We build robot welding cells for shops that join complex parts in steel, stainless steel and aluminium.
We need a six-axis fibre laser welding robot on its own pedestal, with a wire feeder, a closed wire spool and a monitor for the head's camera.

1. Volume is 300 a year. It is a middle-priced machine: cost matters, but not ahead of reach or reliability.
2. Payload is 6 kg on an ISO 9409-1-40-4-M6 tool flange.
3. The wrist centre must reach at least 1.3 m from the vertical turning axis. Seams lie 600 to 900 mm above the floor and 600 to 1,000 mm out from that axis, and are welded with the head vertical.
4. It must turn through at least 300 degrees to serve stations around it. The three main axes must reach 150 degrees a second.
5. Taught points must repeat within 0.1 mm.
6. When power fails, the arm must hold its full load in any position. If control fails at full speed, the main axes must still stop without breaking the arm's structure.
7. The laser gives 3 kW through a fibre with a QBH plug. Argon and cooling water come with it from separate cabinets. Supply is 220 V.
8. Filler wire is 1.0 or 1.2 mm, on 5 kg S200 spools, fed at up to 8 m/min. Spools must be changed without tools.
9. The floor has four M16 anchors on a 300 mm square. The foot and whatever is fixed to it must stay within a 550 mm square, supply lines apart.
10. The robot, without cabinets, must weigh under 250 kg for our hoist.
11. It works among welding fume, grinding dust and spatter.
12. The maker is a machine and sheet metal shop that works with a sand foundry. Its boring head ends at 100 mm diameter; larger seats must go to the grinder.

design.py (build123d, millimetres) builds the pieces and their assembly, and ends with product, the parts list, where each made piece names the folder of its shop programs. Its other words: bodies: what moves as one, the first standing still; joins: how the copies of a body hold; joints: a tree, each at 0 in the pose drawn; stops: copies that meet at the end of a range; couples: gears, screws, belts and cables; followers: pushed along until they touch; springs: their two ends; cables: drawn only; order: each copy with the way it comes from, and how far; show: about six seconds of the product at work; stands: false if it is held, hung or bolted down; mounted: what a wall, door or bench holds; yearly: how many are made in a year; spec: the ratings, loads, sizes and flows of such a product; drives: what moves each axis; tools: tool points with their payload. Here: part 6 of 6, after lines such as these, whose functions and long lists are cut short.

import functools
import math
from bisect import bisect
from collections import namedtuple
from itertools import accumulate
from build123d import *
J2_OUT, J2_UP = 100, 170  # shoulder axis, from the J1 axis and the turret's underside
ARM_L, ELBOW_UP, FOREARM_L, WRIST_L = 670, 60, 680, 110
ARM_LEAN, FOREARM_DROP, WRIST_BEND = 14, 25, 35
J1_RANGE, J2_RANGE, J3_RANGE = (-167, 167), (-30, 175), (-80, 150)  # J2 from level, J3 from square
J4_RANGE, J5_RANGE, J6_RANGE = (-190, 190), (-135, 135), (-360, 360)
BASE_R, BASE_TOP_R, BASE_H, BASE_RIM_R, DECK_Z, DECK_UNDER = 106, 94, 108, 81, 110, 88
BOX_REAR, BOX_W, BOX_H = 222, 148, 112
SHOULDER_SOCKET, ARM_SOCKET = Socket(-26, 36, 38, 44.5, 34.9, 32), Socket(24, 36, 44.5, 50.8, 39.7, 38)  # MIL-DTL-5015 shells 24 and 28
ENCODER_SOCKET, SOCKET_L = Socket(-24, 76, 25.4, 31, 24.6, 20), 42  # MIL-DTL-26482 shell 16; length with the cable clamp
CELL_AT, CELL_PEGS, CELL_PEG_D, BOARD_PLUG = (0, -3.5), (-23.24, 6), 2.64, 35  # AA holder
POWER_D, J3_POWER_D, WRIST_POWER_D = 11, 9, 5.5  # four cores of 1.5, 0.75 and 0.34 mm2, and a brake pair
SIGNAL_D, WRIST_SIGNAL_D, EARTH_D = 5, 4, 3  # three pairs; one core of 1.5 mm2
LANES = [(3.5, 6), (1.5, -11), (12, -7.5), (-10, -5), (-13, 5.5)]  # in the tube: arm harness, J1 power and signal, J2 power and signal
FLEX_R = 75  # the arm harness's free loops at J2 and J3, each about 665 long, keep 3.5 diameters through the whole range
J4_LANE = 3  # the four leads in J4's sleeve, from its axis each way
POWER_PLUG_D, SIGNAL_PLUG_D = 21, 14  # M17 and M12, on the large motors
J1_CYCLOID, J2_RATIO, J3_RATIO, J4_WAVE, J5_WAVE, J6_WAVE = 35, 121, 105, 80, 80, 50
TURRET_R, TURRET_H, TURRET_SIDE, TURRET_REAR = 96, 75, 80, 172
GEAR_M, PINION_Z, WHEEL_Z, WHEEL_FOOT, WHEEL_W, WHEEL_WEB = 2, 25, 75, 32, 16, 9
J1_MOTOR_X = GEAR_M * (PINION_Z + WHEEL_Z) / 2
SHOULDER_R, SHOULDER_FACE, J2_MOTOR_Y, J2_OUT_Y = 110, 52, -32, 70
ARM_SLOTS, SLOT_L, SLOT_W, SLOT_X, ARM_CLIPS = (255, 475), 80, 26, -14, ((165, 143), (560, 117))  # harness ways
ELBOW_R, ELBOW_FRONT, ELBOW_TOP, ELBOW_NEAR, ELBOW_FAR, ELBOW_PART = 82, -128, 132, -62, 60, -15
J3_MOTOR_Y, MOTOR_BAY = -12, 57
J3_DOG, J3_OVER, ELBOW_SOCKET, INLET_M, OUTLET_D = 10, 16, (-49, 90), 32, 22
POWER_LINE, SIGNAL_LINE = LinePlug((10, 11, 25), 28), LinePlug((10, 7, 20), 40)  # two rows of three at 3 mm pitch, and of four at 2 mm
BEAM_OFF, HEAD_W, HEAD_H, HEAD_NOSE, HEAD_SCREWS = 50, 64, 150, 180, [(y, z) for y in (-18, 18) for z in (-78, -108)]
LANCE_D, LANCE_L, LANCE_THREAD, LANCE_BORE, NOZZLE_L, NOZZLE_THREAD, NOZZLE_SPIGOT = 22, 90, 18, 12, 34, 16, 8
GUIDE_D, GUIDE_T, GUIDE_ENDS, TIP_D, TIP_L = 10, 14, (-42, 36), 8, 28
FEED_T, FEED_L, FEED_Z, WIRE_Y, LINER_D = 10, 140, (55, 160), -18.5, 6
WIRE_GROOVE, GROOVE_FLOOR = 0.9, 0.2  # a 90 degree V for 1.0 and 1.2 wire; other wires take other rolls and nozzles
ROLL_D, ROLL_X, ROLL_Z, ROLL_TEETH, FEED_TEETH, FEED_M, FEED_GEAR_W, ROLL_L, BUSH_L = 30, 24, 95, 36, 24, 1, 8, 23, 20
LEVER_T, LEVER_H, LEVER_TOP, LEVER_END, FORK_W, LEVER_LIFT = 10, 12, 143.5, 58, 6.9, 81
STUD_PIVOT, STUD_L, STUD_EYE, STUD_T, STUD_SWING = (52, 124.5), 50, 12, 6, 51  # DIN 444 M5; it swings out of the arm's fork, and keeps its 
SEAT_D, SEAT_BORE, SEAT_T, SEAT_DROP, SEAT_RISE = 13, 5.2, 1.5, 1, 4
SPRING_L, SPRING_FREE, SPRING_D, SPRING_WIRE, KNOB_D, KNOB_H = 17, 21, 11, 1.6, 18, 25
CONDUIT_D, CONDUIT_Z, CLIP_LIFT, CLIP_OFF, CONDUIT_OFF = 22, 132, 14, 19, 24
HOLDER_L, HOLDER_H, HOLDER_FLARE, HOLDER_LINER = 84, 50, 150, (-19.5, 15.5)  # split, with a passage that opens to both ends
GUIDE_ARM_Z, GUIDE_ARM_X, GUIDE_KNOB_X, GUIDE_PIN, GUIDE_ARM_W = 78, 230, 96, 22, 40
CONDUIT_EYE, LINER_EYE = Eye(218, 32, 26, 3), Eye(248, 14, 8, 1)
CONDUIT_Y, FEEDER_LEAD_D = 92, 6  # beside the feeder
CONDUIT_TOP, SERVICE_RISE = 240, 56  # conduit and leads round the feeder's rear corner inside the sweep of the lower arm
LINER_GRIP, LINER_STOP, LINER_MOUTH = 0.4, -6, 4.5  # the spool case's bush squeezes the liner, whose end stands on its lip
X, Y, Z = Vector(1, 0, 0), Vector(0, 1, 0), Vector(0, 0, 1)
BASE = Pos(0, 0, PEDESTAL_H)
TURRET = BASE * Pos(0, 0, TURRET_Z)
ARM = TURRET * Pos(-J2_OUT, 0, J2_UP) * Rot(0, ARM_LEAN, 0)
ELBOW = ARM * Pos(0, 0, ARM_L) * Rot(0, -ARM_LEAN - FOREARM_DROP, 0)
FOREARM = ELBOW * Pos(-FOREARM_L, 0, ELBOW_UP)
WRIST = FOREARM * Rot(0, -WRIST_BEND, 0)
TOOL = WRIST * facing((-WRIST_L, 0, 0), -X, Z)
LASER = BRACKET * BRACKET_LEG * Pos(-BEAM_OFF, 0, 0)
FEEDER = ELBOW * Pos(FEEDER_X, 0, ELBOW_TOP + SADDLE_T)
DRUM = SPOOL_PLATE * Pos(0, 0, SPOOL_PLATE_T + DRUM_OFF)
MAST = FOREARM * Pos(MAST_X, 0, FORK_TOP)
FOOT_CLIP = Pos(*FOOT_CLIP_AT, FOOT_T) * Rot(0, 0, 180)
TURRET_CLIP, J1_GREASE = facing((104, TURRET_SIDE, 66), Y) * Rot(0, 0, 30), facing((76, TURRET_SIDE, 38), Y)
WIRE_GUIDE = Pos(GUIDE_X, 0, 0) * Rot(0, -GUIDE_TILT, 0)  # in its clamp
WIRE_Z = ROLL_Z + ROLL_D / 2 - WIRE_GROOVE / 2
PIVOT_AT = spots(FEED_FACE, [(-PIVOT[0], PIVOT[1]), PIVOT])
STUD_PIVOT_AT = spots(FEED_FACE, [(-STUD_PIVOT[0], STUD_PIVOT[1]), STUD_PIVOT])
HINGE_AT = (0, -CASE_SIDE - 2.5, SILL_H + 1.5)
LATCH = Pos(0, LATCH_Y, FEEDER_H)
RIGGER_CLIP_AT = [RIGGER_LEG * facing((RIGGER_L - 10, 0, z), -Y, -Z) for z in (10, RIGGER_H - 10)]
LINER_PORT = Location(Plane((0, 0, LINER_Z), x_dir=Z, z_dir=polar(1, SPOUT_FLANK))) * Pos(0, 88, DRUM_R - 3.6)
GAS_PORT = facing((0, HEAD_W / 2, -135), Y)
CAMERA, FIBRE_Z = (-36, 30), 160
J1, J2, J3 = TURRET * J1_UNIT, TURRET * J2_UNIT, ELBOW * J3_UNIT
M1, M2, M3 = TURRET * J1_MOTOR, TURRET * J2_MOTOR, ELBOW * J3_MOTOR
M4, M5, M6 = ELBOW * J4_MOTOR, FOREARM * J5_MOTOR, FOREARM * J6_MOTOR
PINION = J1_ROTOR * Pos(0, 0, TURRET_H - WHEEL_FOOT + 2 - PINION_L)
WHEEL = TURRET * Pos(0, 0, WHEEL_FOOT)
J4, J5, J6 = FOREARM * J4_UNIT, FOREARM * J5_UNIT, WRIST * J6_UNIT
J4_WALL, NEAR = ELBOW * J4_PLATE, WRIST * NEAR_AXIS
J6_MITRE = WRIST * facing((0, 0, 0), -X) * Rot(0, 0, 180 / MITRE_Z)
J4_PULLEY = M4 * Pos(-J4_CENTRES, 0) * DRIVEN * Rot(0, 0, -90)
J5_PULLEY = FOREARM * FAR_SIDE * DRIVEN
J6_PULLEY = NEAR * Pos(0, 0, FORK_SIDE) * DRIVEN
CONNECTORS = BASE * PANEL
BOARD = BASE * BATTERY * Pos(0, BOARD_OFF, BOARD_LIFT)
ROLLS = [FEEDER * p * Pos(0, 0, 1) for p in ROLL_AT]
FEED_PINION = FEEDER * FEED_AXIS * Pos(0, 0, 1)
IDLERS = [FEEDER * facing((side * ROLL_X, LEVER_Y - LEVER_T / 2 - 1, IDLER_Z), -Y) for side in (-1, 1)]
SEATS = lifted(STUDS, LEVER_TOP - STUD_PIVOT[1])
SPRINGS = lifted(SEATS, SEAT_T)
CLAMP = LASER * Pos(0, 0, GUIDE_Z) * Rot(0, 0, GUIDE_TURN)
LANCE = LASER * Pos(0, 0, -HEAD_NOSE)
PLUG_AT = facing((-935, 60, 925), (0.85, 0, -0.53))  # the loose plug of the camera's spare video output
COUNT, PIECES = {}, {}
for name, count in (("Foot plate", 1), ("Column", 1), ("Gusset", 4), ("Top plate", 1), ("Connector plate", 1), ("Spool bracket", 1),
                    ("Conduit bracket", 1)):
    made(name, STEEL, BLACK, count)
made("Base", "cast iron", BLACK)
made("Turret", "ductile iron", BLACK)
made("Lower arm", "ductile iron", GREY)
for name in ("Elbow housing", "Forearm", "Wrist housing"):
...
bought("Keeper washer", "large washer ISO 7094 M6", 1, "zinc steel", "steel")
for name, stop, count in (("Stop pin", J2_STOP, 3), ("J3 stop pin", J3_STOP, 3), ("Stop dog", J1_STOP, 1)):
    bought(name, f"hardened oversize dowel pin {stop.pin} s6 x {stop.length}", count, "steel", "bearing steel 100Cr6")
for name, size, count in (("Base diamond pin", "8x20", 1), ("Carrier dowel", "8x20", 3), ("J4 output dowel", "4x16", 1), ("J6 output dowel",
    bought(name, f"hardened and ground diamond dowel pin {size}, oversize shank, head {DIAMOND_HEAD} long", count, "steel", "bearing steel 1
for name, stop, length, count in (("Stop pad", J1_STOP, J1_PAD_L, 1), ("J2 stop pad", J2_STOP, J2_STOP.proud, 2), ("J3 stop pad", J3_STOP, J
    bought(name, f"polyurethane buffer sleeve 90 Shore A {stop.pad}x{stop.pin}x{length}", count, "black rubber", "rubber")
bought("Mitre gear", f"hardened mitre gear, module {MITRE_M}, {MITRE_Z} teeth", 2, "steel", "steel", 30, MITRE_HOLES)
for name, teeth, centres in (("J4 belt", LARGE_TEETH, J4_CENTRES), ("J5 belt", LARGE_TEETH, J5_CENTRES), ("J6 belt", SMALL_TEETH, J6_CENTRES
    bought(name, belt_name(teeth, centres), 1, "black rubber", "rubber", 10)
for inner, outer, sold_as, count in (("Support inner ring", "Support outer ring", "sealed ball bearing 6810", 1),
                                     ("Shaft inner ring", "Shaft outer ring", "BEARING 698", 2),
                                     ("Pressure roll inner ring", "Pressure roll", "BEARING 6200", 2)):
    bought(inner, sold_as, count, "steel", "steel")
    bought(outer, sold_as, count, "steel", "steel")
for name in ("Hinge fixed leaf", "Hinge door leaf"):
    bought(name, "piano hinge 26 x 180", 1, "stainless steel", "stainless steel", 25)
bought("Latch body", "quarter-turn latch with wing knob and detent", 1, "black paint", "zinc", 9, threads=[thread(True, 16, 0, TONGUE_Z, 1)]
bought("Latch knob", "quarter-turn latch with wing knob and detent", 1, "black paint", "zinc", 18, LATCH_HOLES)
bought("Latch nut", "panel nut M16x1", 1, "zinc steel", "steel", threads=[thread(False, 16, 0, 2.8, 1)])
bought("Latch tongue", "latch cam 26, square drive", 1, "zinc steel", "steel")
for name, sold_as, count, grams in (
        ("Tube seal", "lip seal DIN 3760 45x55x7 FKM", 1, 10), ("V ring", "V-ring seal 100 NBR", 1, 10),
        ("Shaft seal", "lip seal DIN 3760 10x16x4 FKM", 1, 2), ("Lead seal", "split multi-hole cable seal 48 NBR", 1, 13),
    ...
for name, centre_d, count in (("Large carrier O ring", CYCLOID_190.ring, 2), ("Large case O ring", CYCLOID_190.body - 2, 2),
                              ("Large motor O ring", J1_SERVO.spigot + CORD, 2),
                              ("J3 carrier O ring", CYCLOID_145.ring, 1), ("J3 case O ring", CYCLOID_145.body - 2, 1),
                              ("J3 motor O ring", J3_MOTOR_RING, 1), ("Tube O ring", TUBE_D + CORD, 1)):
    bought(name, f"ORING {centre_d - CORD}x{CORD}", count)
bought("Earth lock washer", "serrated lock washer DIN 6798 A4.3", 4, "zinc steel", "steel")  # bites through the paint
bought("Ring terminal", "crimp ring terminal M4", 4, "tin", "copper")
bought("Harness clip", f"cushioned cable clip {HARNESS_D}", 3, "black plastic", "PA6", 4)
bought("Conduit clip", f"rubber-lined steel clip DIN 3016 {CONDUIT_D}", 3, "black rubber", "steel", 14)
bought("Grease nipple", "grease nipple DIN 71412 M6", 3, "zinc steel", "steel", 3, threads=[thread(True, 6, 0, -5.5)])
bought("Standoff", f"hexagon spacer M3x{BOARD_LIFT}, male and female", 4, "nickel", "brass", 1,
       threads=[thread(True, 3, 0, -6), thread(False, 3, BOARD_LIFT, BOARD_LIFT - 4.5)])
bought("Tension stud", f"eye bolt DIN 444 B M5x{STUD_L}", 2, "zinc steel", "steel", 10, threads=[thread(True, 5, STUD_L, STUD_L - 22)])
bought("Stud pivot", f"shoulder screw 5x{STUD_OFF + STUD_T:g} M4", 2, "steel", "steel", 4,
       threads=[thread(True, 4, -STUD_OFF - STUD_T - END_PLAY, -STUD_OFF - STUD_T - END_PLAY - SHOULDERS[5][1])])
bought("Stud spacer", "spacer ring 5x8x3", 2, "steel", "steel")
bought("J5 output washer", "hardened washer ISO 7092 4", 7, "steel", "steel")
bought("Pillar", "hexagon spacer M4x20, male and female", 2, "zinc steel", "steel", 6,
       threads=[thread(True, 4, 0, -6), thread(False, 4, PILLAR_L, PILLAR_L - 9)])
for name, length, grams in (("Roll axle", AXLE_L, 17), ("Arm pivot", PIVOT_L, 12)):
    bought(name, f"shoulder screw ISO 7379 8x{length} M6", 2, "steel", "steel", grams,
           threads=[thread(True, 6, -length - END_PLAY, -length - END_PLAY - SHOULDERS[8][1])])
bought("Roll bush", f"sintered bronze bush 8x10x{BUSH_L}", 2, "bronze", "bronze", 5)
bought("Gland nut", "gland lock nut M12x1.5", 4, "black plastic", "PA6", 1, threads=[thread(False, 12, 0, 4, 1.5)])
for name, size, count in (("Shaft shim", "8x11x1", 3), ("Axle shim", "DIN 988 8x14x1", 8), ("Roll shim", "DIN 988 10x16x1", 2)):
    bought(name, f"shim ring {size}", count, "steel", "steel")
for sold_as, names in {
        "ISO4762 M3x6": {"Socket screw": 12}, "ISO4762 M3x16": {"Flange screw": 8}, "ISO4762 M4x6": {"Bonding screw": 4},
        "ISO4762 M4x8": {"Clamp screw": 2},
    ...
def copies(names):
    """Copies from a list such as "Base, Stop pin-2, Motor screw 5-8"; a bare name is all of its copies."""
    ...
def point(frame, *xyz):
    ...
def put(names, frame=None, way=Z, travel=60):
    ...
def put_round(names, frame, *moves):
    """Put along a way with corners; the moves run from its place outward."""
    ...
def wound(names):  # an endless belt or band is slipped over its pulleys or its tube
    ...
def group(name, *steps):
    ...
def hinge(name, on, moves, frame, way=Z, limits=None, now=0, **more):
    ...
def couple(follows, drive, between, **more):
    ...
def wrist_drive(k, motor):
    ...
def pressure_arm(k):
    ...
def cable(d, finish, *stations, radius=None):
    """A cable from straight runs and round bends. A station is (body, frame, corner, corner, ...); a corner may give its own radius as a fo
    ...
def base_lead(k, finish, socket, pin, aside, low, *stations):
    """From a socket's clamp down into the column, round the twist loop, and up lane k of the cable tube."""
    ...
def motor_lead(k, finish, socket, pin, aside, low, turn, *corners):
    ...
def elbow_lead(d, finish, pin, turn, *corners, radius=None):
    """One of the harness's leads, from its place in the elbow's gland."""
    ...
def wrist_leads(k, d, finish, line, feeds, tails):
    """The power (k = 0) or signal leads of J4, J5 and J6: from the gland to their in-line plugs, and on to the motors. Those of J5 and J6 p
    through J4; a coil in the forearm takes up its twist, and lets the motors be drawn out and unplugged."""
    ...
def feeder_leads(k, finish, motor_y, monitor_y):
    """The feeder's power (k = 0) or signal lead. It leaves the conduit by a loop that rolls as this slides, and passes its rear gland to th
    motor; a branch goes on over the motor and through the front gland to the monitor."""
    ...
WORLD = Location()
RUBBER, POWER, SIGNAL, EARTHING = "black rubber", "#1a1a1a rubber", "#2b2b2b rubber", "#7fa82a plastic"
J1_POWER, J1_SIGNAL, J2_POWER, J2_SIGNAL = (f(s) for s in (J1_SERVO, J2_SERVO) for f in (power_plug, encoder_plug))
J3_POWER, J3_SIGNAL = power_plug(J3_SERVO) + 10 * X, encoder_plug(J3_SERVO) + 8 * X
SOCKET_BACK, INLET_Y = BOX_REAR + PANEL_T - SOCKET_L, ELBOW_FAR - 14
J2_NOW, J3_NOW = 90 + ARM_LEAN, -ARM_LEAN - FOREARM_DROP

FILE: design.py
CABLES = [
    base_lead(0, RUBBER, ARM_SOCKET, (0, 0), 49, -330, ("turret", TURRET, (*LANES[0], 135)),  # arm harness
              ("turret", TURRET * TURRET_CLIP, (-63, -CLIP_OFF, CLIP_LIFT), (70, -CLIP_OFF, CLIP_LIFT, FLEX_R)),
              ("turret", TURRET, (165, 215, -25, FLEX_R)),
              ("lower arm", ARM, (155, 260, -95, FLEX_R), (42, 212, -5, FLEX_R), (SLOT_X, 157, 112, FLEX_R), (SLOT_X, 157, 220), (SLOT_X, 113, 286),
               (SLOT_X, 102, 438), (SLOT_X, 131, 499), (SLOT_X, 131, 605, FLEX_R), (50, 165, 705, FLEX_R)),
              ("elbow", ELBOW, (155, 270, 55, FLEX_R), (35, 315, 140, FLEX_R), (-40, 210, 120, FLEX_R), (ELBOW_SOCKET[0], 135, ELBOW_SOCKET[1], FLEX_R),
               (ELBOW_SOCKET[0], INLET_Y, ELBOW_SOCKET[1]))),
    motor_lead(1, POWER, SHOULDER_SOCKET, (6, -2), -10, -340, 95, (14, -70, 140), (22, -76, TURRET_H - J1_POWER.Z),
               (J1_MOTOR_X - POWER_PLUG_D / 2, -76, TURRET_H - J1_POWER.Z)),
    motor_lead(2, SIGNAL, ENCODER_SOCKET, (-6, -3), -54, -330, 95, (22, -30, 130), (26, -38, 200), (26, -38, TURRET_H - J1_SIGNAL.Z),
               (J1_MOTOR_X - SIGNAL_PLUG_D / 2, -38, TURRET_H - J1_SIGNAL.Z)),
    motor_lead(3, POWER, SHOULDER_SOCKET, (-6, -2), -30, -355, 99, (-4, -62, 121), (-14, -80, J2_UP + J2_POWER.X),
               (-30, J2_MOTOR_Y + J2_POWER.Z, J2_UP + J2_POWER.X), (POWER_PLUG_D / 2 - J2_OUT, J2_MOTOR_Y + J2_POWER.Z, J2_UP + J2_POWER.X)),
    motor_lead(4, SIGNAL, ENCODER_SOCKET, (-6, 3), -44, -365, 91, (-42, -72, 96), (-14, -90, J2_UP + J2_SIGNAL.X),
               (-26, J2_MOTOR_Y + J2_SIGNAL.Z, J2_UP + J2_SIGNAL.X), (SIGNAL_PLUG_D / 2 - J2_OUT, J2_MOTOR_Y + J2_SIGNAL.Z, J2_UP + J2_SIGNAL.X)),
    cable(3, "red plastic", ("ground", BOARD, (BOARD_PLUG, 0, 9), (BOARD_PLUG, 0, 20), (BOARD_PLUG, -27, 20), (10, -27, 20), (10, -27, -30)),
          ("ground", BASE, (160, 30, 80), (160, -24, 82), (SOCKET_BACK, -24, 82))),  # battery lead
    cable(4, POWER, ("ground", BASE, (SOCKET_BACK, 13, 26), (168, 13, 26), (168, -20, 25), (SOCKET_BACK, -20, 25))),  # brake link
    cable(7, SIGNAL, ("ground", BASE, (SOCKET_BACK, -21, 76), (160, -21, 76), (160, 18, 50), (SOCKET_BACK, 18, 50))),  # signal cores of the arm harness
    cable(EARTH_D, EARTHING, ("ground", BASE, (SOCKET_BACK, -24, 46), (170, -24, 46), (170, 0, 46), (170, 0, DECK_UNDER - 1))),  # earth to the base
    cable(EARTH_D, EARTHING, ("ground", BASE, (SOCKET_BACK, 30, 48), (170, 30, 48), (170, 28, 78), (BOX_REAR - 1, 28, 78))),  # to the connector plate
    cable(EARTH_D, EARTHING, ("lower arm", ARM, (SLOT_X + 8, 156, 215), (2, 157, 195), (2, 157, 181), (2, 144, 181))),  # from the harness to the lower arm
    elbow_lead(EARTH_D, EARTHING, (-8, 1), 37, (-102, 33, 88), (-120, 38, 42), (ELBOW_FRONT + 1, 38, 42)),  # and to the elbow
    elbow_lead(J3_POWER_D, POWER, (0, -5.5), 35, (-58, 14, 72), (-85, -28, 47), (-85, -28, -50), (-72, -55, -100), (-38, -100, -130), (0, -136, -125),
               (0, J3_MOTOR_Y + J3_POWER.Z, -J3_POWER.X), radius=36),
    elbow_lead(SIGNAL_D, SIGNAL, (-7, -3), 43, (-71, -21, 66), (-76.5, -28, 51), (-76.5, -28, -48), (-64, -56, -93), (-32, -102, -119),
               (0, J3_MOTOR_Y + J3_SIGNAL.Z, -100), (0, J3_MOTOR_Y + J3_SIGNAL.Z, -J3_SIGNAL.X), radius=36),
    *wrist_leads(0, WRIST_POWER_D, POWER, POWER_LINE, [((2, 7), 28, 96), ((6.5, 3.5), 19, 91), ((7, -2), 13, 86)],
                 [(27, (-108, -24, 30), (-89, -33, 59)), (28, (-68, -6, 28), (-82, J4_LANE, ELBOW_UP + J4_LANE)),
                  (25, (-67, -11, 26), (-103, -J4_LANE, ELBOW_UP + J4_LANE))]),
    *wrist_leads(1, WRIST_SIGNAL_D, SIGNAL, SIGNAL_LINE, [((-6, 4), 22, 80), ((-3, 7), 31, 117), ((-0.5, 1.5), 26, 81)],
                 [(23, (-88, -32, 50), (-75, -39, 62)), (37, (-86, 10, 12), (-97, J4_LANE, ELBOW_UP - J4_LANE)),
                  (33, (-119, 28, 18), (-94, -J4_LANE, ELBOW_UP - J4_LANE))]),
    # The conduit is a wrap round fibre, water, gas and leads. Its hanging loop follows J1, and its bow follows J2 and J3
    cable(CONDUIT_D, RUBBER, ("ground", FOOT_CLIP, (30, -CONDUIT_OFF, CLIP_LIFT), (-110, -CONDUIT_OFF, CLIP_LIFT)), ("ground", WORLD, (630, 630, 12)),
          ("turret", WORLD, (630, 630, 370)), ("turret", TURRET * RIGGER_CLIP_AT[0], (190, -CONDUIT_OFF, CLIP_LIFT), (-150, -CONDUIT_OFF, CLIP_LIFT)),
          ("turret", WORLD, (580, 410, 880)), ("elbow", WORLD, (630, 410, 1240)),
          ("elbow", ELBOW, (CONDUIT_EYE.x, 0, GUIDE_ARM_Z - 90), (CONDUIT_EYE.x, 0, GUIDE_ARM_Z), (CONDUIT_EYE.x, 0, GUIDE_ARM_Z + 22),
           (CONDUIT_EYE.x, 0, GUIDE_ARM_Z + 80), (92, 60, CONDUIT_TOP), (40, CONDUIT_Y, CONDUIT_TOP), (-320, CONDUIT_Y, 215)),
          ("forearm", MAST, (100, 0, CONDUIT_Z), (-90, 0, CONDUIT_Z)),
          ("flange", WORLD, (-745, 55, 1172), (-935, 58, 1168), (-935, 20, 1312)),
          ("flange", LASER, (0, 0, FIBRE_Z + 82), (0, 0, FIBRE_Z)), radius=150),
    cable(LINER_D, RUBBER, ("turret", DRUM * LINER_PORT, (0, 0, LINER_STOP), (0, 0, 22), (0, 0, 70)), ("turret", WORLD, (770, 70, 935)),
          ("elbow", WORLD, (670, 130, 1195)),  # liner from the spool: 1725 long outside the bush, where J2 and J3 at their ends need 1530
          ("elbow", ELBOW, (LINER_EYE.x, 0, GUIDE_ARM_Z - 45), (LINER_EYE.x, 0, GUIDE_ARM_Z + 3), (LINER_EYE.x, 0, GUIDE_ARM_Z + 45)),
          ("elbow", FEEDER, (190, WIRE_Y, WIRE_Z), (FEED_L / 2 + 20, WIRE_Y, WIRE_Z)), radius=150),
    cable(WIRE_GROOVE - 0.15, "stainless steel", ("elbow", FEEDER, (FEED_L / 2 + 20, WIRE_Y, WIRE_Z), (-FEED_L / 2 - 20, WIRE_Y, WIRE_Z))),
    cable(LINER_D, RUBBER, ("elbow", FEEDER, (-FEED_L / 2 - 20, WIRE_Y, WIRE_Z), (-158, WIRE_Y, WIRE_Z), (-215, 76, 97), (-290, 76, 97)),
          ("forearm", MAST, *((x, HOLDER_LINER[0], CONDUIT_Z + HOLDER_LINER[1]) for x in (100, -90))),  # liner to the head
          ("flange", WORLD, (-740, -19, 1308), (-930, 1, 1330), (-1055, 15, 1240), (-1025, 15, 1125)),
          ("flange", CLAMP * WIRE_GUIDE, (0, 0, 125), (0, 0, GUIDE_ENDS[1] + 5)), radius=150),
    *feeder_leads(0, POWER, 42, 42), *feeder_leads(1, SIGNAL, 56, 52),
    cable(4, "#9a9ca0 plastic", ("flange", LASER, (*CAMERA, 42), (*CAMERA, 54), (4, 26, 80), (4, 24, 125), (0, 11, 166))),  # the camera's supply and video
    cable(4, "#9a9ca0 plastic", ("flange", LASER, (CAMERA[0] - 18, CAMERA[1], 15)),
          ("flange", WORLD, (-895, 52, 1142), (-990, 60, 1105), (-1020, 60, 1015)), ("flange", PLUG_AT, (0, 0, -50), (0, 0, 0)), radius=120),  # its spare output
    cable(6, "#d0405a plastic", ("flange", LASER, (0, -12, 166), (16, -30, 116), (22, -26, 40), (22, -24, 0)), radius=80),  # cooling water, in
    cable(6, "#d0405a plastic", ("flange", LASER, (12, 0, 166), (30, 8, 116), (27, 16, 40), (26, 16, 0)), radius=80),  # and out
    cable(6, RUBBER, ("flange", LASER, (-6, 11, 166), (-8, 33, 116), (-8, 36, 60), (-6, 58, 0), (0, 58, GAS_PORT.position.Z),
                      (0, HEAD_W / 2, GAS_PORT.position.Z))),  # argon
    cable(8, "#16301e rubber", ("flange", LASER, (0, -45, -121), (0, -45, -165), (84, -36, -180), (92, 20, -140), (24, 50, -125), (20, 30, 100),
                                 (6, 12, 166)), radius=40),  # galvanometer lead
]


product = {
    "name": "Six-axis fibre laser welding robot",
    "yearly": 300,
    "pieces": PIECES,

    "bodies": {name: copies(names) for name, names in {
        "ground": "Foot plate",
        "turret": "Turret, J1 reducer case, J1 case screw, Large case O ring, Tube seal, J1 stator, J1 brake, J1 encoder, Large motor O ring, "
                  "Motor screw 1-8, Grease nipple 1-2, Stop dog, J2 stop pad, Stop pin 1-2, Lead seal, J2 reducer case, J2 case screw, J2 stator, "
                  "J2 brake, J2 encoder, Harness clip-1, Conduit bracket, Conduit bracket screw, Conduit clip 2-3, Clip screw-1, "
                  "Clip screw 5-6, Spool bracket, Spool bracket screw, Spindle, Spool spacer, Spool pin, Spool case, Spool lid, Lid knob, Liner outlet",
        "J1 input": "J1 reducer input, Centre gear, Centre gear screw",
        "J1 motor": "J1 rotor, J1 pinion, Pinion screw",
        "J2 motor": "J2 rotor, J2 input gear, Input gear screw-1",
        "spool": "Spool hub, Wire spool, Hub nut",
        "lower arm": "Lower arm, J2 reducer carrier, J3 reducer carrier, J2 carrier screw, J3 carrier screw, Carrier dowel 2-3, "
                     "Large carrier O ring-2, J3 carrier O ring, Grease plug, Shoulder cap, Elbow cap, Cap screw, Stop pin-3, J3 stop pin-3, "
                     "Harness clip 2-3, Clip screw 2-3, Earth lock washer-4, Ring terminal-4, Bonding screw-4",
        "elbow": "Elbow housing, J3 reducer case, J3 case screw, J3 case O ring, J3 motor O ring, J3 stator, J3 brake, J3 encoder, "
                 "Motor screw 9-12, Grease nipple-3, J3 stop pad, J3 stop pin 1-2, Harness gland, Lead grommet, Hatch cover, Hatch screw, "
                 "Access plug, J4 power plug, J5 power plug, J6 power plug, J4 signal plug, J5 signal plug, J6 signal plug, "
                 "Liner grommet, Conduit collar, Front nut, Front screw, "
                 "Bonding screw-2, Ring terminal-2, Earth lock washer-2, J4 plate, J4 plate screw, J4 dowel, J4 reducer case, J4 case screw, "
                 "Pillar, Wrist stator-1, Wrist brake-1, Wrist encoder-1, Motor plate-1, Wrist motor screw 1-2, Tension screw 1-2, J4 belt, "
                 "Saddle, Guide arm, Guide knob, Guide pin, Guide grommet, Feeder case, Sill nut, Monitor nut, Bulkhead nut, Rear wall, Bulkhead, "
                 "Spine, Feeder screw, Feed plate, Feed plate screw, Feed motor, Feed motor screw, Roll axle, Axle shim, Arm pivot, Stud spacer, "
                 "Stud pivot, Centre guide, Door buffer, Cover strip, Corner strip, Catch strip, Liner socket, Liner screw, Hinge fixed leaf, Sill screw, Feeder cover, Feeder cover screw, "
                 "Feeder gland, Gland nut, Monitor bracket, Monitor, Monitor screen, Monitor screw",
        "J3 motor": "J3 rotor, J3 input gear, Input gear screw-2",
        "J4 motor": "Wrist rotor-1, Motor pulley-1, Pulley screw-1",
        "J4 input": "J4 wave generator, J4 pulley, J4 pulley screw",
        "feed motor": "Feed shaft, Feed pinion, Feed pinion screw",
        "front roll": "Drive roll-1, Roll bush-1",
        "rear roll": "Drive roll-2, Roll bush-2",
        "front arm": "Pressure arm-1, Pressure roll inner ring-1, Roll shim-1, Roll screw-1",
        "rear arm": "Pressure arm-2, Pressure roll inner ring-2, Roll shim-2, Roll screw-2",
        "front stud": "Tension stud-1, Tension spring-1, Tension knob-1",
        "rear stud": "Tension stud-2, Tension spring-2, Tension knob-2",
        "front seat": "Spring seat-1",
        "rear seat": "Spring seat-2",
        "front idler": "Pressure roll-1",
        "rear idler": "Pressure roll-2",
        "door": "Feeder door, Door stay, Door strip, Hinge door leaf, Door screw, Door nut, Pane, Pane screw, Pane nut, Latch body, Latch nut",
        "latch": "Latch knob, Latch tongue, Latch screw",
        "forearm": "Forearm, J4 reducer output, J4 output screw, V ring, Wrist stator 2-3, Wrist brake 2-3, Wrist encoder 2-3, Motor plate 2-3, "
                   "Wrist motor screw 3-6, Tension screw 3-6, J5 reducer case, J5 case screw, J5 belt, J6 belt, Near belt cover, Far belt cover, "
                   "Cover screw, Support outer ring, Mast cheek, Mast screw, Conduit holder, Holder screw, Holder nut, Forearm band, "
                   "J4 output dowel, Bearing cap, Bearing cap screw",
        "J5 motor": "Wrist rotor-2, Motor pulley-2, Pulley screw-2",
        "J5 input": "J5 wave generator, J5 pulley, J5 pulley screw",
        "J6 motor": "Wrist rotor-3, Motor pulley-3, Pulley screw-3",
        "wrist": "Wrist housing, J5 reducer output, J5 output screw, Trunnion, Trunnion screw, Support inner ring, Shaft outer ring, "
                 "J6 reducer case, J6 case screw, J5 output washer, J5 output dowel, Mitre plug, Shaft seal",
        "J6 cross shaft": "J6 shaft, Shaft inner ring, Shaft shim 1-2, Mitre gear-1, Mitre screw-1, Motor pulley-4, Pulley screw-4",
        "J6 input": "J6 wave generator, Shaft shim-3, Mitre gear-2, Mitre screw-2",
        "flange": "J6 reducer output, J6 output dowel, Tool flange, Flange screw, Tool dowel, Insulator, Head bracket, Tool washer, Tool screw, Head body, "
                  "Collimator, Focus ring, Galvo cover, Camera, Window drawer, Head screw, Nozzle tube, Gas nozzle, Wire clamp, Wire tube, "
                  "Wire nozzle, Liner fitting, Clamp screw, Head dowel, Camera plug"}.items()},  # the camera plug dangles on its lead
    "joins": [[a, b, how] for names, b, how in (  # MAG fillets on the pedestal, TIG stitches on the feeder; glue is retaining compound
        ("Column, Gusset", "Foot plate-1", "weld"), ("Gusset, Top plate", "Column-1", "weld"),
        ("Rear wall, Bulkhead, Spine", "Feeder case-1", "weld"), ("Rear wall, Spine", "Bulkhead-1", "weld"),
        ("Base dowel, Base diamond pin", "Top plate-1", "press"), ("Battery grommet", "Base-1", "press"), ("Door stay", "Feeder door-1", "weld"),
        ("Tube seal, Lead seal, Stop dog, Stop pin 1-2", "Turret-1", "press"), ("Stop pin-3, J3 stop pin-3", "Lower arm-1", "press"),
        ("J4 dowel, Lead grommet, J3 stop pin 1-2", "Elbow housing-1", "press"), ("V ring, Forearm band, J4 output dowel", "Forearm-1", "press"),
        ("J5 output dowel", "Wrist housing-1", "press"), ("Shaft seal", "Trunnion-1", "press"), ("Head dowel", "Head body-1", "press"),
        ("Spool pin", "Spool spacer-1", "press"), ("Centre guide", "Feed plate-1", "glue"), ("Door buffer", "Rear wall-1", "glue"),
        ("Door strip", "Feeder door-1", "glue"), ("Cover strip", "Feeder cover-1", "glue"), ("Corner strip", "Feeder case-1", "glue"),
        ("Catch strip", "Rear wall-1", "glue"),
        ("Support inner ring, Shaft outer ring", "Trunnion-1", "press"), ("Tube liner", "Cable tube-1", "press"), ("Edge guard", "Top plate-1", "snap"),
        ("Tool dowel, J6 output dowel", "Tool flange-1", "press"), ("Guide pin", "Saddle-1", "press"), ("Sill nut, Monitor nut", "Feeder case-1", "press"),
        ("Bulkhead nut", "Bulkhead-1", "press"), ("Door nut", "Feeder door-1", "press"), ("Guide grommet, Liner grommet", "Guide arm-1", "snap"),
        ("Liner outlet", "Spool lid-1", "snap"), *((f"Roll bush-{k}", f"Drive roll-{k}", "press") for k in (1, 2)),
        *((f"Carrier dowel-{k}", f"J{k} reducer carrier-1", "press") for k in (1, 2, 3)),
        *((pad, pin, "press") for pad, pin in zip(copies("Stop pad, J2 stop pad, J3 stop pad"), copies("J1 stop pin, Stop pin 1-2, J3 stop pin 1-2"))))
        for a in copies(names)],
    # These are the bare arm's ranges. With the fibre fitted, the controller holds J4 and J6 to about 150 degrees each way, and keeps the head
    # clear of pedestal and conduit holder. At full payload it ramps J2 and J3 over 0.45 s, in a stop too, which keeps J4's bearing under its
    # 187 N m; the brakes are sized to do the same when the power fails. It slows J1 to J3 over their last 50 degrees, and an independent monitor in
    # the cabinet drops the brakes if it fails to. A trial with real cable sets where it ends J2 and J3.
    "joints": [
        hinge("J1", "ground", "turret", TURRET, Z, J1_RANGE), hinge("J2", "turret", "lower arm", ARM, Y, J2_RANGE, J2_NOW),
        hinge("J3", "lower arm", "elbow", ELBOW, Y, J3_RANGE, J3_NOW),
        hinge("J4", "elbow", "forearm", FOREARM, X, J4_RANGE), hinge("J5", "forearm", "wrist", WRIST, Y, J5_RANGE, -WRIST_BEND),
        hinge("J6", "wrist", "flange", TOOL, Z, J6_RANGE),
        hinge("J1 input", "turret", "J1 input", WHEEL), hinge("J1 motor", "turret", "J1 motor", M1, -Z), hinge("J2 motor", "turret", "J2 motor", M2),
        hinge("J3 motor", "elbow", "J3 motor", M3),
        hinge("J4 input", "elbow", "J4 input", J4), hinge("J4 motor", "elbow", "J4 motor", M4, -Z), hinge("J5 input", "forearm", "J5 input", J5),
        hinge("J5 motor", "forearm", "J5 motor", M5),
        hinge("J6 input", "wrist", "J6 input", J6_MITRE), hinge("J6 cross shaft", "wrist", "J6 cross shaft", NEAR),
        hinge("J6 motor", "forearm", "J6 motor", M6),
        hinge("wire feed", "elbow", "feed motor", FEED_PINION), hinge("front roll", "elbow", "front roll", ROLLS[0]),
        hinge("rear roll", "elbow", "rear roll", ROLLS[1]),
        *(joint for k, (end, way) in enumerate((("front", -Z), ("rear", Z))) for joint in (
            hinge(f"{end} stud", "elbow", f"{end} stud", FEEDER * STUD_PIVOT_AT[k], -way, (0, STUD_SWING),
                  holds_by=[f"Spring seat-{k + 1}", f"Pressure arm-{k + 1}"]),
            {**hinge(f"{end} seat", f"{end} stud", f"{end} seat", SEATS[k], Z, (-SEAT_DROP, SEAT_RISE)), "type": "slide"},
            hinge(f"{end} arm", "elbow", f"{end} arm", FEEDER * PIVOT_AT[k], way, (0, LEVER_LIFT), after={f"{end} stud": STUD_SWING}, holds_by="hand"))),
        hinge("front idler", "front arm", "front idler", IDLERS[0]), hinge("rear idler", "rear arm", "rear idler", IDLERS[1]),
        hinge("spool", "turret", "spool", DRUM, holds_by=copies("Spindle, Spool hub")),
        hinge("door", "elbow", "door", FEEDER * Pos(HINGE_AT), X, (0, 90), after={"latch": 90}, holds_by="hand"),
        hinge("latch", "door", "latch", FEEDER * LATCH, Z, (0, 90), holds_by=copies("Latch body, Latch knob"))],
    "stops": [{"joint": "door", "at": 90, "between": ["Door stay-1", "Door buffer-1"]}],
    "followers": [{"joint": f"{end} seat", "between": [f"Spring seat-{k + 1}", f"Pressure arm-{k + 1}"], "toward": -1}
                  for k, end in enumerate(("front", "rear"))],
    "couples": [
        couple("J1 input", "J1", "J1 reducer input, J1 reducer carrier", ratio=-J1_CYCLOID, unit=True),
        couple("J1 motor", "J1 input", "J1 pinion, Centre gear", ratio=-WHEEL_Z / PINION_Z),
        couple("J2 motor", "J2", "J2 input gear, J2 reducer carrier", ratio=J2_RATIO, unit=True),
        couple("J3 motor", "J3", "J3 input gear, J3 reducer carrier", ratio=-J3_RATIO, unit=True),
        couple("J4 input", "J4", "J4 wave generator, J4 reducer output", ratio=-J4_WAVE, unit=True),
        couple("J4 motor", "J4 input", "Motor pulley-1, J4 pulley", belt="J4 belt-1"),
        couple("J5 input", "J5", "J5 wave generator, J5 reducer output", ratio=-J5_WAVE, unit=True),
        couple("J5 motor", "J5 input", "Motor pulley-2, J5 pulley", belt="J5 belt-1"),
        couple("J6 input", "J6", "J6 wave generator, J6 reducer output", ratio=-J6_WAVE, unit=True),
        couple("J6 cross shaft", "J6 input", "Mitre gear", ratio=-1),
        couple("J6 motor", "J6 cross shaft", "Motor pulley-3, Motor pulley-4", belt="J6 belt-1"),
        couple("front roll", "wire feed", "Drive roll-1, Feed pinion", ratio=-FEED_TEETH / ROLL_TEETH),
        couple("rear roll", "wire feed", "Drive roll-2, Feed pinion", ratio=-FEED_TEETH / ROLL_TEETH),
        # The pressure rolls are turned by the wire, which lifts them off the drive rolls
        couple("front idler", "front roll", "Pressure roll-1, Drive roll-1", friction=True),
        couple("rear idler", "rear roll", "Pressure roll-2, Drive roll-2", friction=True)],
    "springs": [{"copy": f"Tension spring-{k + 1}", "from": [f"{end} seat", point(SPRINGS[k])], "to": [f"{end} stud", point(SPRINGS[k], 0, 0, SPRING_L)]}
                for k, end in enumerate(("front", "rear"))],
    # Rated torque is the lower of the reducer's rating and motor x ratio x efficiency (0.8 cycloidal, 0.72 strain wave with belt).
    "drives": [
        {"joint": "J1", "by": copies("J1 stator, J1 rotor"), "rated": 400, "peak": 1000, "speed": 169, "brake": True},
        {"joint": "J2", "by": copies("J2 stator, J2 rotor"), "rated": 600, "peak": 1500, "speed": 169, "brake": True},
        {"joint": "J3", "by": copies("J3 stator, J3 rotor"), "rated": 167, "peak": 412, "speed": 169, "brake": True},
        {"joint": "J4", "by": copies("Wrist stator-1, Wrist rotor-1"), "rated": 27, "peak": 74, "speed": 301, "brake": True},
        {"joint": "J5", "by": copies("Wrist stator-2, Wrist rotor-2"), "rated": 27, "peak": 56, "speed": 220, "brake": True},
        {"joint": "J6", "by": copies("Wrist stator-3, Wrist rotor-3"), "rated": 11, "peak": 34, "speed": 743, "brake": True, "with": "J5"},
        {"joint": "wire feed", "by": copies("Feed motor, Feed shaft"), "rated": 3, "peak": 6, "speed": 900}],
    "tools": [{"on": "Tool flange-1", "at": point(TOOL), "payload_kg": 6}],
    # The robot's cabinet, with six drives, a fuse for each rail, the two-channel stop circuit and the independent monitor of J1 to J3, and the
    # laser's cabinet are left out.
    # A stop, by button or cell door, acts on both. At once it opens the laser's two-channel interlock and emission enable, and drops the contactor
    # that feeds wire drive, galvanometers and gas valve. The six axes ramp down (category 1); after 0.5 s their torque is cut and the brakes drop.
    # The fibre plug's contact and the head's thermal probes lie in that interlock too, and a drive's fault or a power cut opens it.
    # Protective earth comes by both power sockets to studs on the base casting and the connector plate, by the arm harness to studs on
    # the lower arm and the elbow, and by each motor's lead to its link; the foot is bonded by its screw. The three sockets differ in size.
    #   220 V three-phase PWM from drives 1 and 2, 6 and 9 A (18 and 27 A peak): base socket, 6 phases and earth on its 7 contacts of 46 A; 1.5 mm2
    #   220 V three-phase PWM from drive 3, 5 A (15 A peak): arm socket, 3 phases and earth on its 4 contacts of 23 A; 0.75 mm2 in the arm harness
    #   220 V three-phase PWM from drives 4 to 6, 1.1 A each (3.3 A peak): arm socket, 9 of its 18 contacts of 13 A; 0.34 mm2 in the arm harness;
    #   a six-way power plug for each motor, with phases, earth and brake
    #   24 V 0.3 to 0.9 A for each brake: arm socket, 6 contacts and a return; each motor's power lead, for J1 and J2 by the brake link
    #   5 V 0.15 A and the serial pair of each encoder, from its drive: encoder socket, 24 of its 26 contacts and the screen; a screened signal lead
    #   to each motor, for J3 to J6 in the arm harness, and for J4 to J6 by an eight-way signal plug each, which no power plug fits. A winding's
    #   thermal protector is wired to its encoder inside the motor, and trips the drive over the serial pair
    #   3.6 V 0.2 mA from the battery board to all six encoders, by the battery lead, which joins the signal leads behind the encoder socket
    # From the laser's cabinet, in the conduit with fibre, water and gas:
    #   24 V 4 A from the feed driver, and 12 V 0.4 A for the monitor: the feeder's power lead
    #   5 V 0.1 A and two channels between the feed motor's encoder and the feed driver: the feeder's signal lead
    #   12 V 0.15 A for the camera: the camera lead, whose 75 ohm core returns by the conduit and the feeder's signal lead to the monitor
    #   15 V 2 A for the galvanometers, with their signals, the fibre plug's contact and the thermal probes: the galvanometer lead
    # The conduit hangs by its collar on the guide arm's eye. As J4 turns it slides forward there and in the holder; the feeder's leads stay slack.
    # The loom is made up and tested on the connector plate. Its largest plug, 21 across, passes the cable tube, the arm's slots, and the elbow's
    # inlet and outlet, and a wrist plug, 15 across, passes J4's sleeve; the split seals go on last.
    "cables": CABLES,
    "order": [
        put("Foot plate"), put("Column", WORLD), put("Gusset", WORLD, Z, 380), put("Top plate", WORLD),
        put("Earth screw, Base dowel, Base diamond pin, Edge guard", WORLD),
        group("connectors", put("Connector plate"), put("Base socket, Arm socket, Encoder socket", CONNECTORS), put("Socket screw", CONNECTORS),
              put("Earth lock washer-1", WORLD, -X), put("Ring terminal-1", WORLD, -X), put("Bonding screw-1", WORLD, -X)),
        group("J1 reducer", put("J1 reducer case, J1 reducer carrier, J1 reducer input"), put("Carrier dowel-1", J1, -Z),
              put("Large case O ring-1", J1), put("Centre gear", J1), put("Centre gear screw", J1)),
        group("J1 axis", put("Turret"), put("Tube seal", WORLD, -Z, 90), put("@J1 reducer", WORLD, -Z, 110),
              put("J1 case screw, Stop dog-1, Large carrier O ring-1", WORLD, -Z),
              group("base", put("Base"), put("J1 stop pin", WORLD), put("Keeper washer", WORLD), put("Keeper screw", WORLD),
                    put("Stop pad", WORLD), put("Drain plug", WORLD, -X),
                    put("Earth lock washer-3", WORLD, -Z, 100), put("Ring terminal-3", WORLD, -Z, 100), put("Bonding screw-3", WORLD, -Z, 100)),
              put("@base", WORLD, -Z),
              put("J1 carrier screw, Tube O ring", WORLD, -Z, 140),
              group("lined tube", put("Cable tube"), put("Tube liner", WORLD, Z, 160)), put("@lined tube", WORLD, -Z, 260),
              put("Tube screw", WORLD, -Z, 110), put("@connectors", WORLD, X), put("Connector plate screw", WORLD, X),
              put("Floor plate", WORLD, -Z), put("Floor screw", WORLD, -Z), put_round("Lead seal", WORLD, 13 * Z, -130 * Y),
              put("Standoff, Battery grommet", BOARD), put("Battery board", BOARD), put("Board screw", BOARD), put("Battery cover", BOARD),
              put("Battery cover screw", BOARD)),
        put("@J1 axis", WORLD),
        *(put_round(f"{name}-{k}, {name}-{k + 2}", WORLD, 45 * Z, side * 90 * Y) for name in ("Base washer", "Base bolt")
          for k, side in ((1, -1), (2, 1))),
        group("J1 drive", put("J1 stator, J1 rotor, J1 brake, J1 encoder"), put("J1 pinion", M1), put("Pinion screw", PINION, X, 20)),
        put("Large motor O ring-1", WORLD), put("@J1 drive", WORLD), put("Motor screw 1-4", WORLD, Z, 170),
        group("J2 reducer", put("J2 reducer case, J2 reducer carrier, J2 input gear"), put("Carrier dowel-2", J2, -Z), put("Large case O ring-2", J2)),
        put("@J2 reducer", WORLD, Y, 130), put("J2 case screw", WORLD, Y), put("Large motor O ring-2, Grease nipple-2", WORLD, -Y),
        put("J2 stator, J2 rotor, J2 brake, J2 encoder", WORLD, -Y),
        put("Motor screw 5-8", WORLD, -Y, 180),
        put("Input gear screw-1, Large carrier O ring-2, Stop pin 1-2, Grease nipple-1, Harness clip-1, Conduit bracket", WORLD, Y, 80),
        put("J2 stop pad, Clip screw-1, Conduit bracket screw", WORLD, Y), put("Conduit clip 2-3", TURRET * RIGGER_CLIP_AT[0]),
        put("Clip screw 5-6", TURRET * RIGGER_CLIP_AT[0]), put("Conduit clip-1", WORLD), put("Clip screw-4", WORLD),
        group("lower arm", put("Lower arm"), put("Stop pin-3, J3 stop pin-3", WORLD, -Y), put("Harness clip 2-3, Grease plug, Earth lock washer-4", WORLD, Y),
              put("Clip screw 2-3, Ring terminal-4", WORLD, Y), put("Bonding screw-4", WORLD, Y)),
        put("@lower arm", WORLD, Y), put("J2 carrier screw", WORLD, Y, 90), put("Shoulder cap", WORLD, Y), put("Cap screw 1-4", WORLD, Y),
        group("J3 reducer", put("J3 reducer case, J3 reducer carrier, J3 input gear"), put("Carrier dowel-3", J3, -Z), put("J3 case O ring", J3)),
        group("elbow", put("Elbow housing"), put("@J3 reducer", WORLD, Y, 100), put("J3 case screw, J3 stop pin 1-2, Harness gland", WORLD, Y),
              put("J3 motor O ring", WORLD, -Y), put("Grease nipple-3", ELBOW, -Z),
              put("J3 stator, J3 rotor, J3 brake, J3 encoder", WORLD, -Y, 100), put("Motor screw 9-12", WORLD, -Y, 180),
              put("Input gear screw-2, J3 carrier O ring, J3 stop pad", WORLD, Y, 80),
              put("J4 dowel", ELBOW, -X), put("Lead grommet", ELBOW, -Z), put("Access plug", ELBOW, X)),
        put("@elbow", WORLD, -Y), put("J3 carrier screw", WORLD, Y, 80), put("Elbow cap", WORLD, Y), put("Cap screw 5-8", WORLD, Y),
        group("J6 reducer", put("J6 reducer case, J6 reducer output, J6 wave generator"), put("Shaft shim-3", J6), put("Mitre gear-2", J6),
              put("Mitre screw-2", J6_MITRE, X, 20)),
        group("trunnion", put("Trunnion"), put("Shaft seal", NEAR), put("Support inner ring, Support outer ring", NEAR, -Z),
              put("Shaft inner ring-1, Shaft outer ring-1", NEAR, -Z), put("J6 shaft", NEAR), put("Shaft inner ring-2, Shaft outer ring-2", NEAR),
              put("Shaft shim-1", NEAR, -Z), put("Mitre gear-1", NEAR, -Z), put("Mitre screw-1", NEAR, X, 20)),
        wrist_drive(1, M4), wrist_drive(2, M5), wrist_drive(3, M6),
        group("wrist housing", put("Wrist housing"), put("J5 output dowel", J5)),
        group("forearm", put("Forearm"), wound("Forearm band"), put("@wrist housing", FOREARM, -X, 110),
              put("Mitre plug-1", WRIST, -Z), put("Mitre plug-2", WRIST), put("J5 reducer case, J5 reducer output, J5 wave generator", J5),
              put("J5 case screw", J5), put("J5 output washer", NEAR, Z, 100), put("J4 output dowel", J4),
              put("J5 output screw", NEAR, Z, 100), put("@J6 reducer", TOOL, Z, 80), put("J6 case screw", TOOL),
              group("tool flange", put("Tool flange"), put("Tool dowel", TOOL), put("J6 output dowel", TOOL, -Z)),
              put("@tool flange", TOOL), put("Flange screw", TOOL),
              put("@trunnion", NEAR), put("Trunnion screw, Shaft shim-2, Bearing cap", NEAR), put("Bearing cap screw", NEAR),
              put("J4 reducer case, J4 reducer output, J4 wave generator", J4), put("J4 output screw, V ring", J4), put("J4 plate", J4),
              put("J4 case screw, Pillar, Earth lock washer-2", J4), put("Ring terminal-2", J4), put("Bonding screw-2, J4 pulley", J4),
              put("J4 pulley screw", J4_PULLEY, X, 20),
              # The four leads of J5 and J6 now go in at the motor windows and out through J4's sleeve, one by one, the power leads first.
              put("Motor pulley-4", NEAR), put("Pulley screw-4", J6_PULLEY, X, 20),
              put("J5 pulley", J5), put("J5 pulley screw", J5_PULLEY, X, 25), put("@wrist motor 2", M5, Z, 100), put("Tension screw 3-4", M5),
              put("@wrist motor 3", M6, Z, 100), put("Tension screw 5-6", M6),
              wound("J5 belt"), wound("J6 belt"), put("Near belt cover", NEAR), put("Cover screw 1-4", NEAR), put("Far belt cover", J5),
              put("Cover screw 5-8", J5), put("@wrist motor 1", J4), put("Tension screw 1-2", J4, Z, 100), wound("J4 belt")),
        put("@forearm", ELBOW, -X, 130),
        *(put_round(f"J4 plate screw-{k}, J4 plate screw-{k + 2}", ELBOW, -50 * X, side * 60 * Y) for k, side in ((1, -1), (2, 1))),
        put("J4 power plug, J5 power plug, J6 power plug", WORLD, Y), put("J4 signal plug, J5 signal plug, J6 signal plug", WORLD, Y),
        put("Hatch cover", WORLD, Y), put("Hatch screw", WORLD, Y),
        put("Insulator", TOOL), put("Head bracket", TOOL), put("Tool washer", TOOL, Z, 20), put("Tool screw", TOOL, Z, 40),
        group("head", put("Head body, Collimator, Focus ring, Galvo cover, Camera, Window drawer"), put("Nozzle tube", LASER, -Z),
              put("Wire clamp", LASER, -Z), put("Clamp screw-1", CLAMP, X, 20), put("Head dowel", LASER, X),
              put("Wire tube", CLAMP * WIRE_GUIDE), put("Wire nozzle", CLAMP * WIRE_GUIDE, -Z), put("Liner fitting", CLAMP * WIRE_GUIDE, Z, 20),
              put("Clamp screw-2", CLAMP, -Y, 20), put_round("Gas nozzle", CLAMP, -8.5 * Z, Vector(40, 0, -10))),
        put("@head", LASER, -X), put("Head screw", LASER, X, 25), put("Camera plug", WORLD, -X),
        put("Mast cheek", MAST), put("Mast screw", MAST, Z, 170), put("Conduit holder-1", MAST), put("Conduit holder-2", MAST),
        put("Holder screw", MAST, -Y, 80), put("Holder nut", MAST, Y),
        put("Saddle", ELBOW), put("Guide pin", ELBOW), group("guide", put("Guide arm"), put("Guide grommet, Liner grommet", ELBOW)),
        put("@guide", ELBOW), put("Guide knob, Conduit collar", ELBOW),
        group("bulkhead", put("Bulkhead"), put("Bulkhead nut", FEEDER, Y)),
        group("feeder case", put("Feeder case"), put("Sill nut 1-4", FEEDER, Y, 15), put("Sill nut 5-6", FEEDER, -Y, 15),
              put("Monitor nut, Front nut", FEEDER, X, 15), put("Front screw", FEEDER, -X),
              put("@bulkhead", FEEDER, X, 200), put("Spine", FEEDER), put("Rear wall", FEEDER, X),
              put_round("Door buffer", FEEDER, 3 * Y, -20 * X, -30 * Y),
              put("Corner strip", FEEDER, -Y), put("Catch strip", FEEDER, X)),
        put("@feeder case", FEEDER), put("Feeder screw", FEEDER, Z, 210),
        pressure_arm(1), pressure_arm(2), *(group(f"roll {k}", put(f"Drive roll-{k}"), put(f"Roll bush-{k}", FEEDER, -Y)) for k in (1, 2)),
        *(group(f"tensioner {k}", put(f"Tension stud-{k}"), put(f"Spring seat-{k}", FEEDER), put(f"Tension spring-{k}", FEEDER),
                put(f"Tension knob-{k}", FEEDER)) for k in (1, 2)),
        group("wire drive", put("Feed plate"), put("Centre guide", FEEDER, X, 90), put("Axle shim 1-4, Stud spacer", FEEDER, -Y),
              put("@roll 1", FEEDER, -Y), put("@roll 2", FEEDER, -Y),
              put("@pressure arm 1", FEEDER, -Y), put("@pressure arm 2", FEEDER, -Y), put("Axle shim 5-8", FEEDER, -Y),
              put("Roll axle, Arm pivot", FEEDER, -Y), put("@tensioner 1", FEEDER, -X), put("@tensioner 2", FEEDER, X),
              put("Stud pivot", FEEDER, -Y)),
        put("@wire drive", FEEDER, -Y, 90), put("Feed plate screw", FEEDER, -Y, 90), put("Feed motor, Feed shaft", FEEDER, Y, 100),
        put("Feed motor screw", FEEDER, -Y, 100),
        put("Feed pinion", FEEDER, -Y, 90), put_round("Feed pinion screw", FEEDER, 6 * X, -80 * Y),
        put("Liner socket-1, Feeder gland 3-4", FEEDER, -X), put("Liner socket-2, Feeder gland 1-2", FEEDER, X), put("Liner screw", FEEDER, -Y, 80),
        put("Gland nut 1-2", FEEDER, -X, 15), put("Gland nut 3-4", FEEDER, X, 15),
        group("door", put("Feeder door"), put("Door stay", FEEDER, Y), put("Pane, Door nut", FEEDER, Y), put("Pane screw", FEEDER, -Y),
              put("Pane nut", FEEDER, Y), put("Door strip", FEEDER, Y), put("Latch body, Latch knob", FEEDER),
              put("Latch nut", FEEDER, -Z), put("Latch tongue", FEEDER, -Z), put("Latch screw", FEEDER, -Z),
              put("Hinge fixed leaf, Hinge door leaf", FEEDER, -Y), put("Door screw", FEEDER, -Y)),
        put_round("@door", FEEDER, -46 * Y, 18 * Z, -70 * Y), put("Sill screw", FEEDER, -Y),         group("feeder cover", put("Feeder cover"), put("Cover strip", FEEDER, -Y)), put("@feeder cover", FEEDER, Y, 80), put("Feeder cover screw 1-2", FEEDER, Y),
        put("Feeder cover screw 3-4", FEEDER),
        put("Monitor bracket", FEEDER, -X), put("Monitor screw 1-2", FEEDER, -X, 180), put("Monitor, Monitor screen", FEEDER, -X),
        put("Monitor screw 3-4", FEEDER),
        put("Spool bracket", DRUM), group("spacer", put("Spool spacer"), put("Spool pin", DRUM)), put("Spool bracket screw", DRUM),
        put("@spacer", DRUM), put("Spool case", DRUM, Z, 130),
        put("Spindle, Spool hub", DRUM, Z, 130), put("Wire spool", DRUM, Z, 90), put("Hub nut", DRUM),
        group("lid", put("Spool lid"), put("Liner outlet", DRUM * LINER_PORT)), put("@lid", DRUM, Z, 120), put("Lid knob", DRUM)],
    "show": [
        {"move": {"J1": -40, "J2": -40, "J3": 28, "J5": 12}, "seconds": 1.4},
        {"move": {"J1": -15, "J2": -36, "J3": 21, "J4": 12, "J5": 15, "J6": 20, "wire feed": -360}, "seconds": 1.1, "steady": True},
        {"move": {"J1": 20, "J2": -38, "J3": 24, "J4": -12, "J5": 14, "J6": -20, "wire feed": -720}, "seconds": 1.3, "steady": True},
        {"move": {"J1": 130, "J2": -10, "J3": 35, "J4": 45, "J5": -25, "J6": 30}, "seconds": 1.4},
        {"move": {"J1": 0, "J2": 0, "J3": 0, "J4": 0, "J5": 0, "J6": 0}, "seconds": 1.4}],
    "stands": False,
    "mounted": ["Foot plate-1"],
    "spec": {"grams": 197000, "volts": 220, "mates": [["Tool flange-1", "PCD 40"]],
             "flows": [{"of": "argon", "bar": 1, "in": point(LASER * GAS_PORT, 0, 0, -2), "out": point(LANCE, 0, 0, 1 - LANCE_L - NOZZLE_L),
                        "bore": 4.5}]},
}
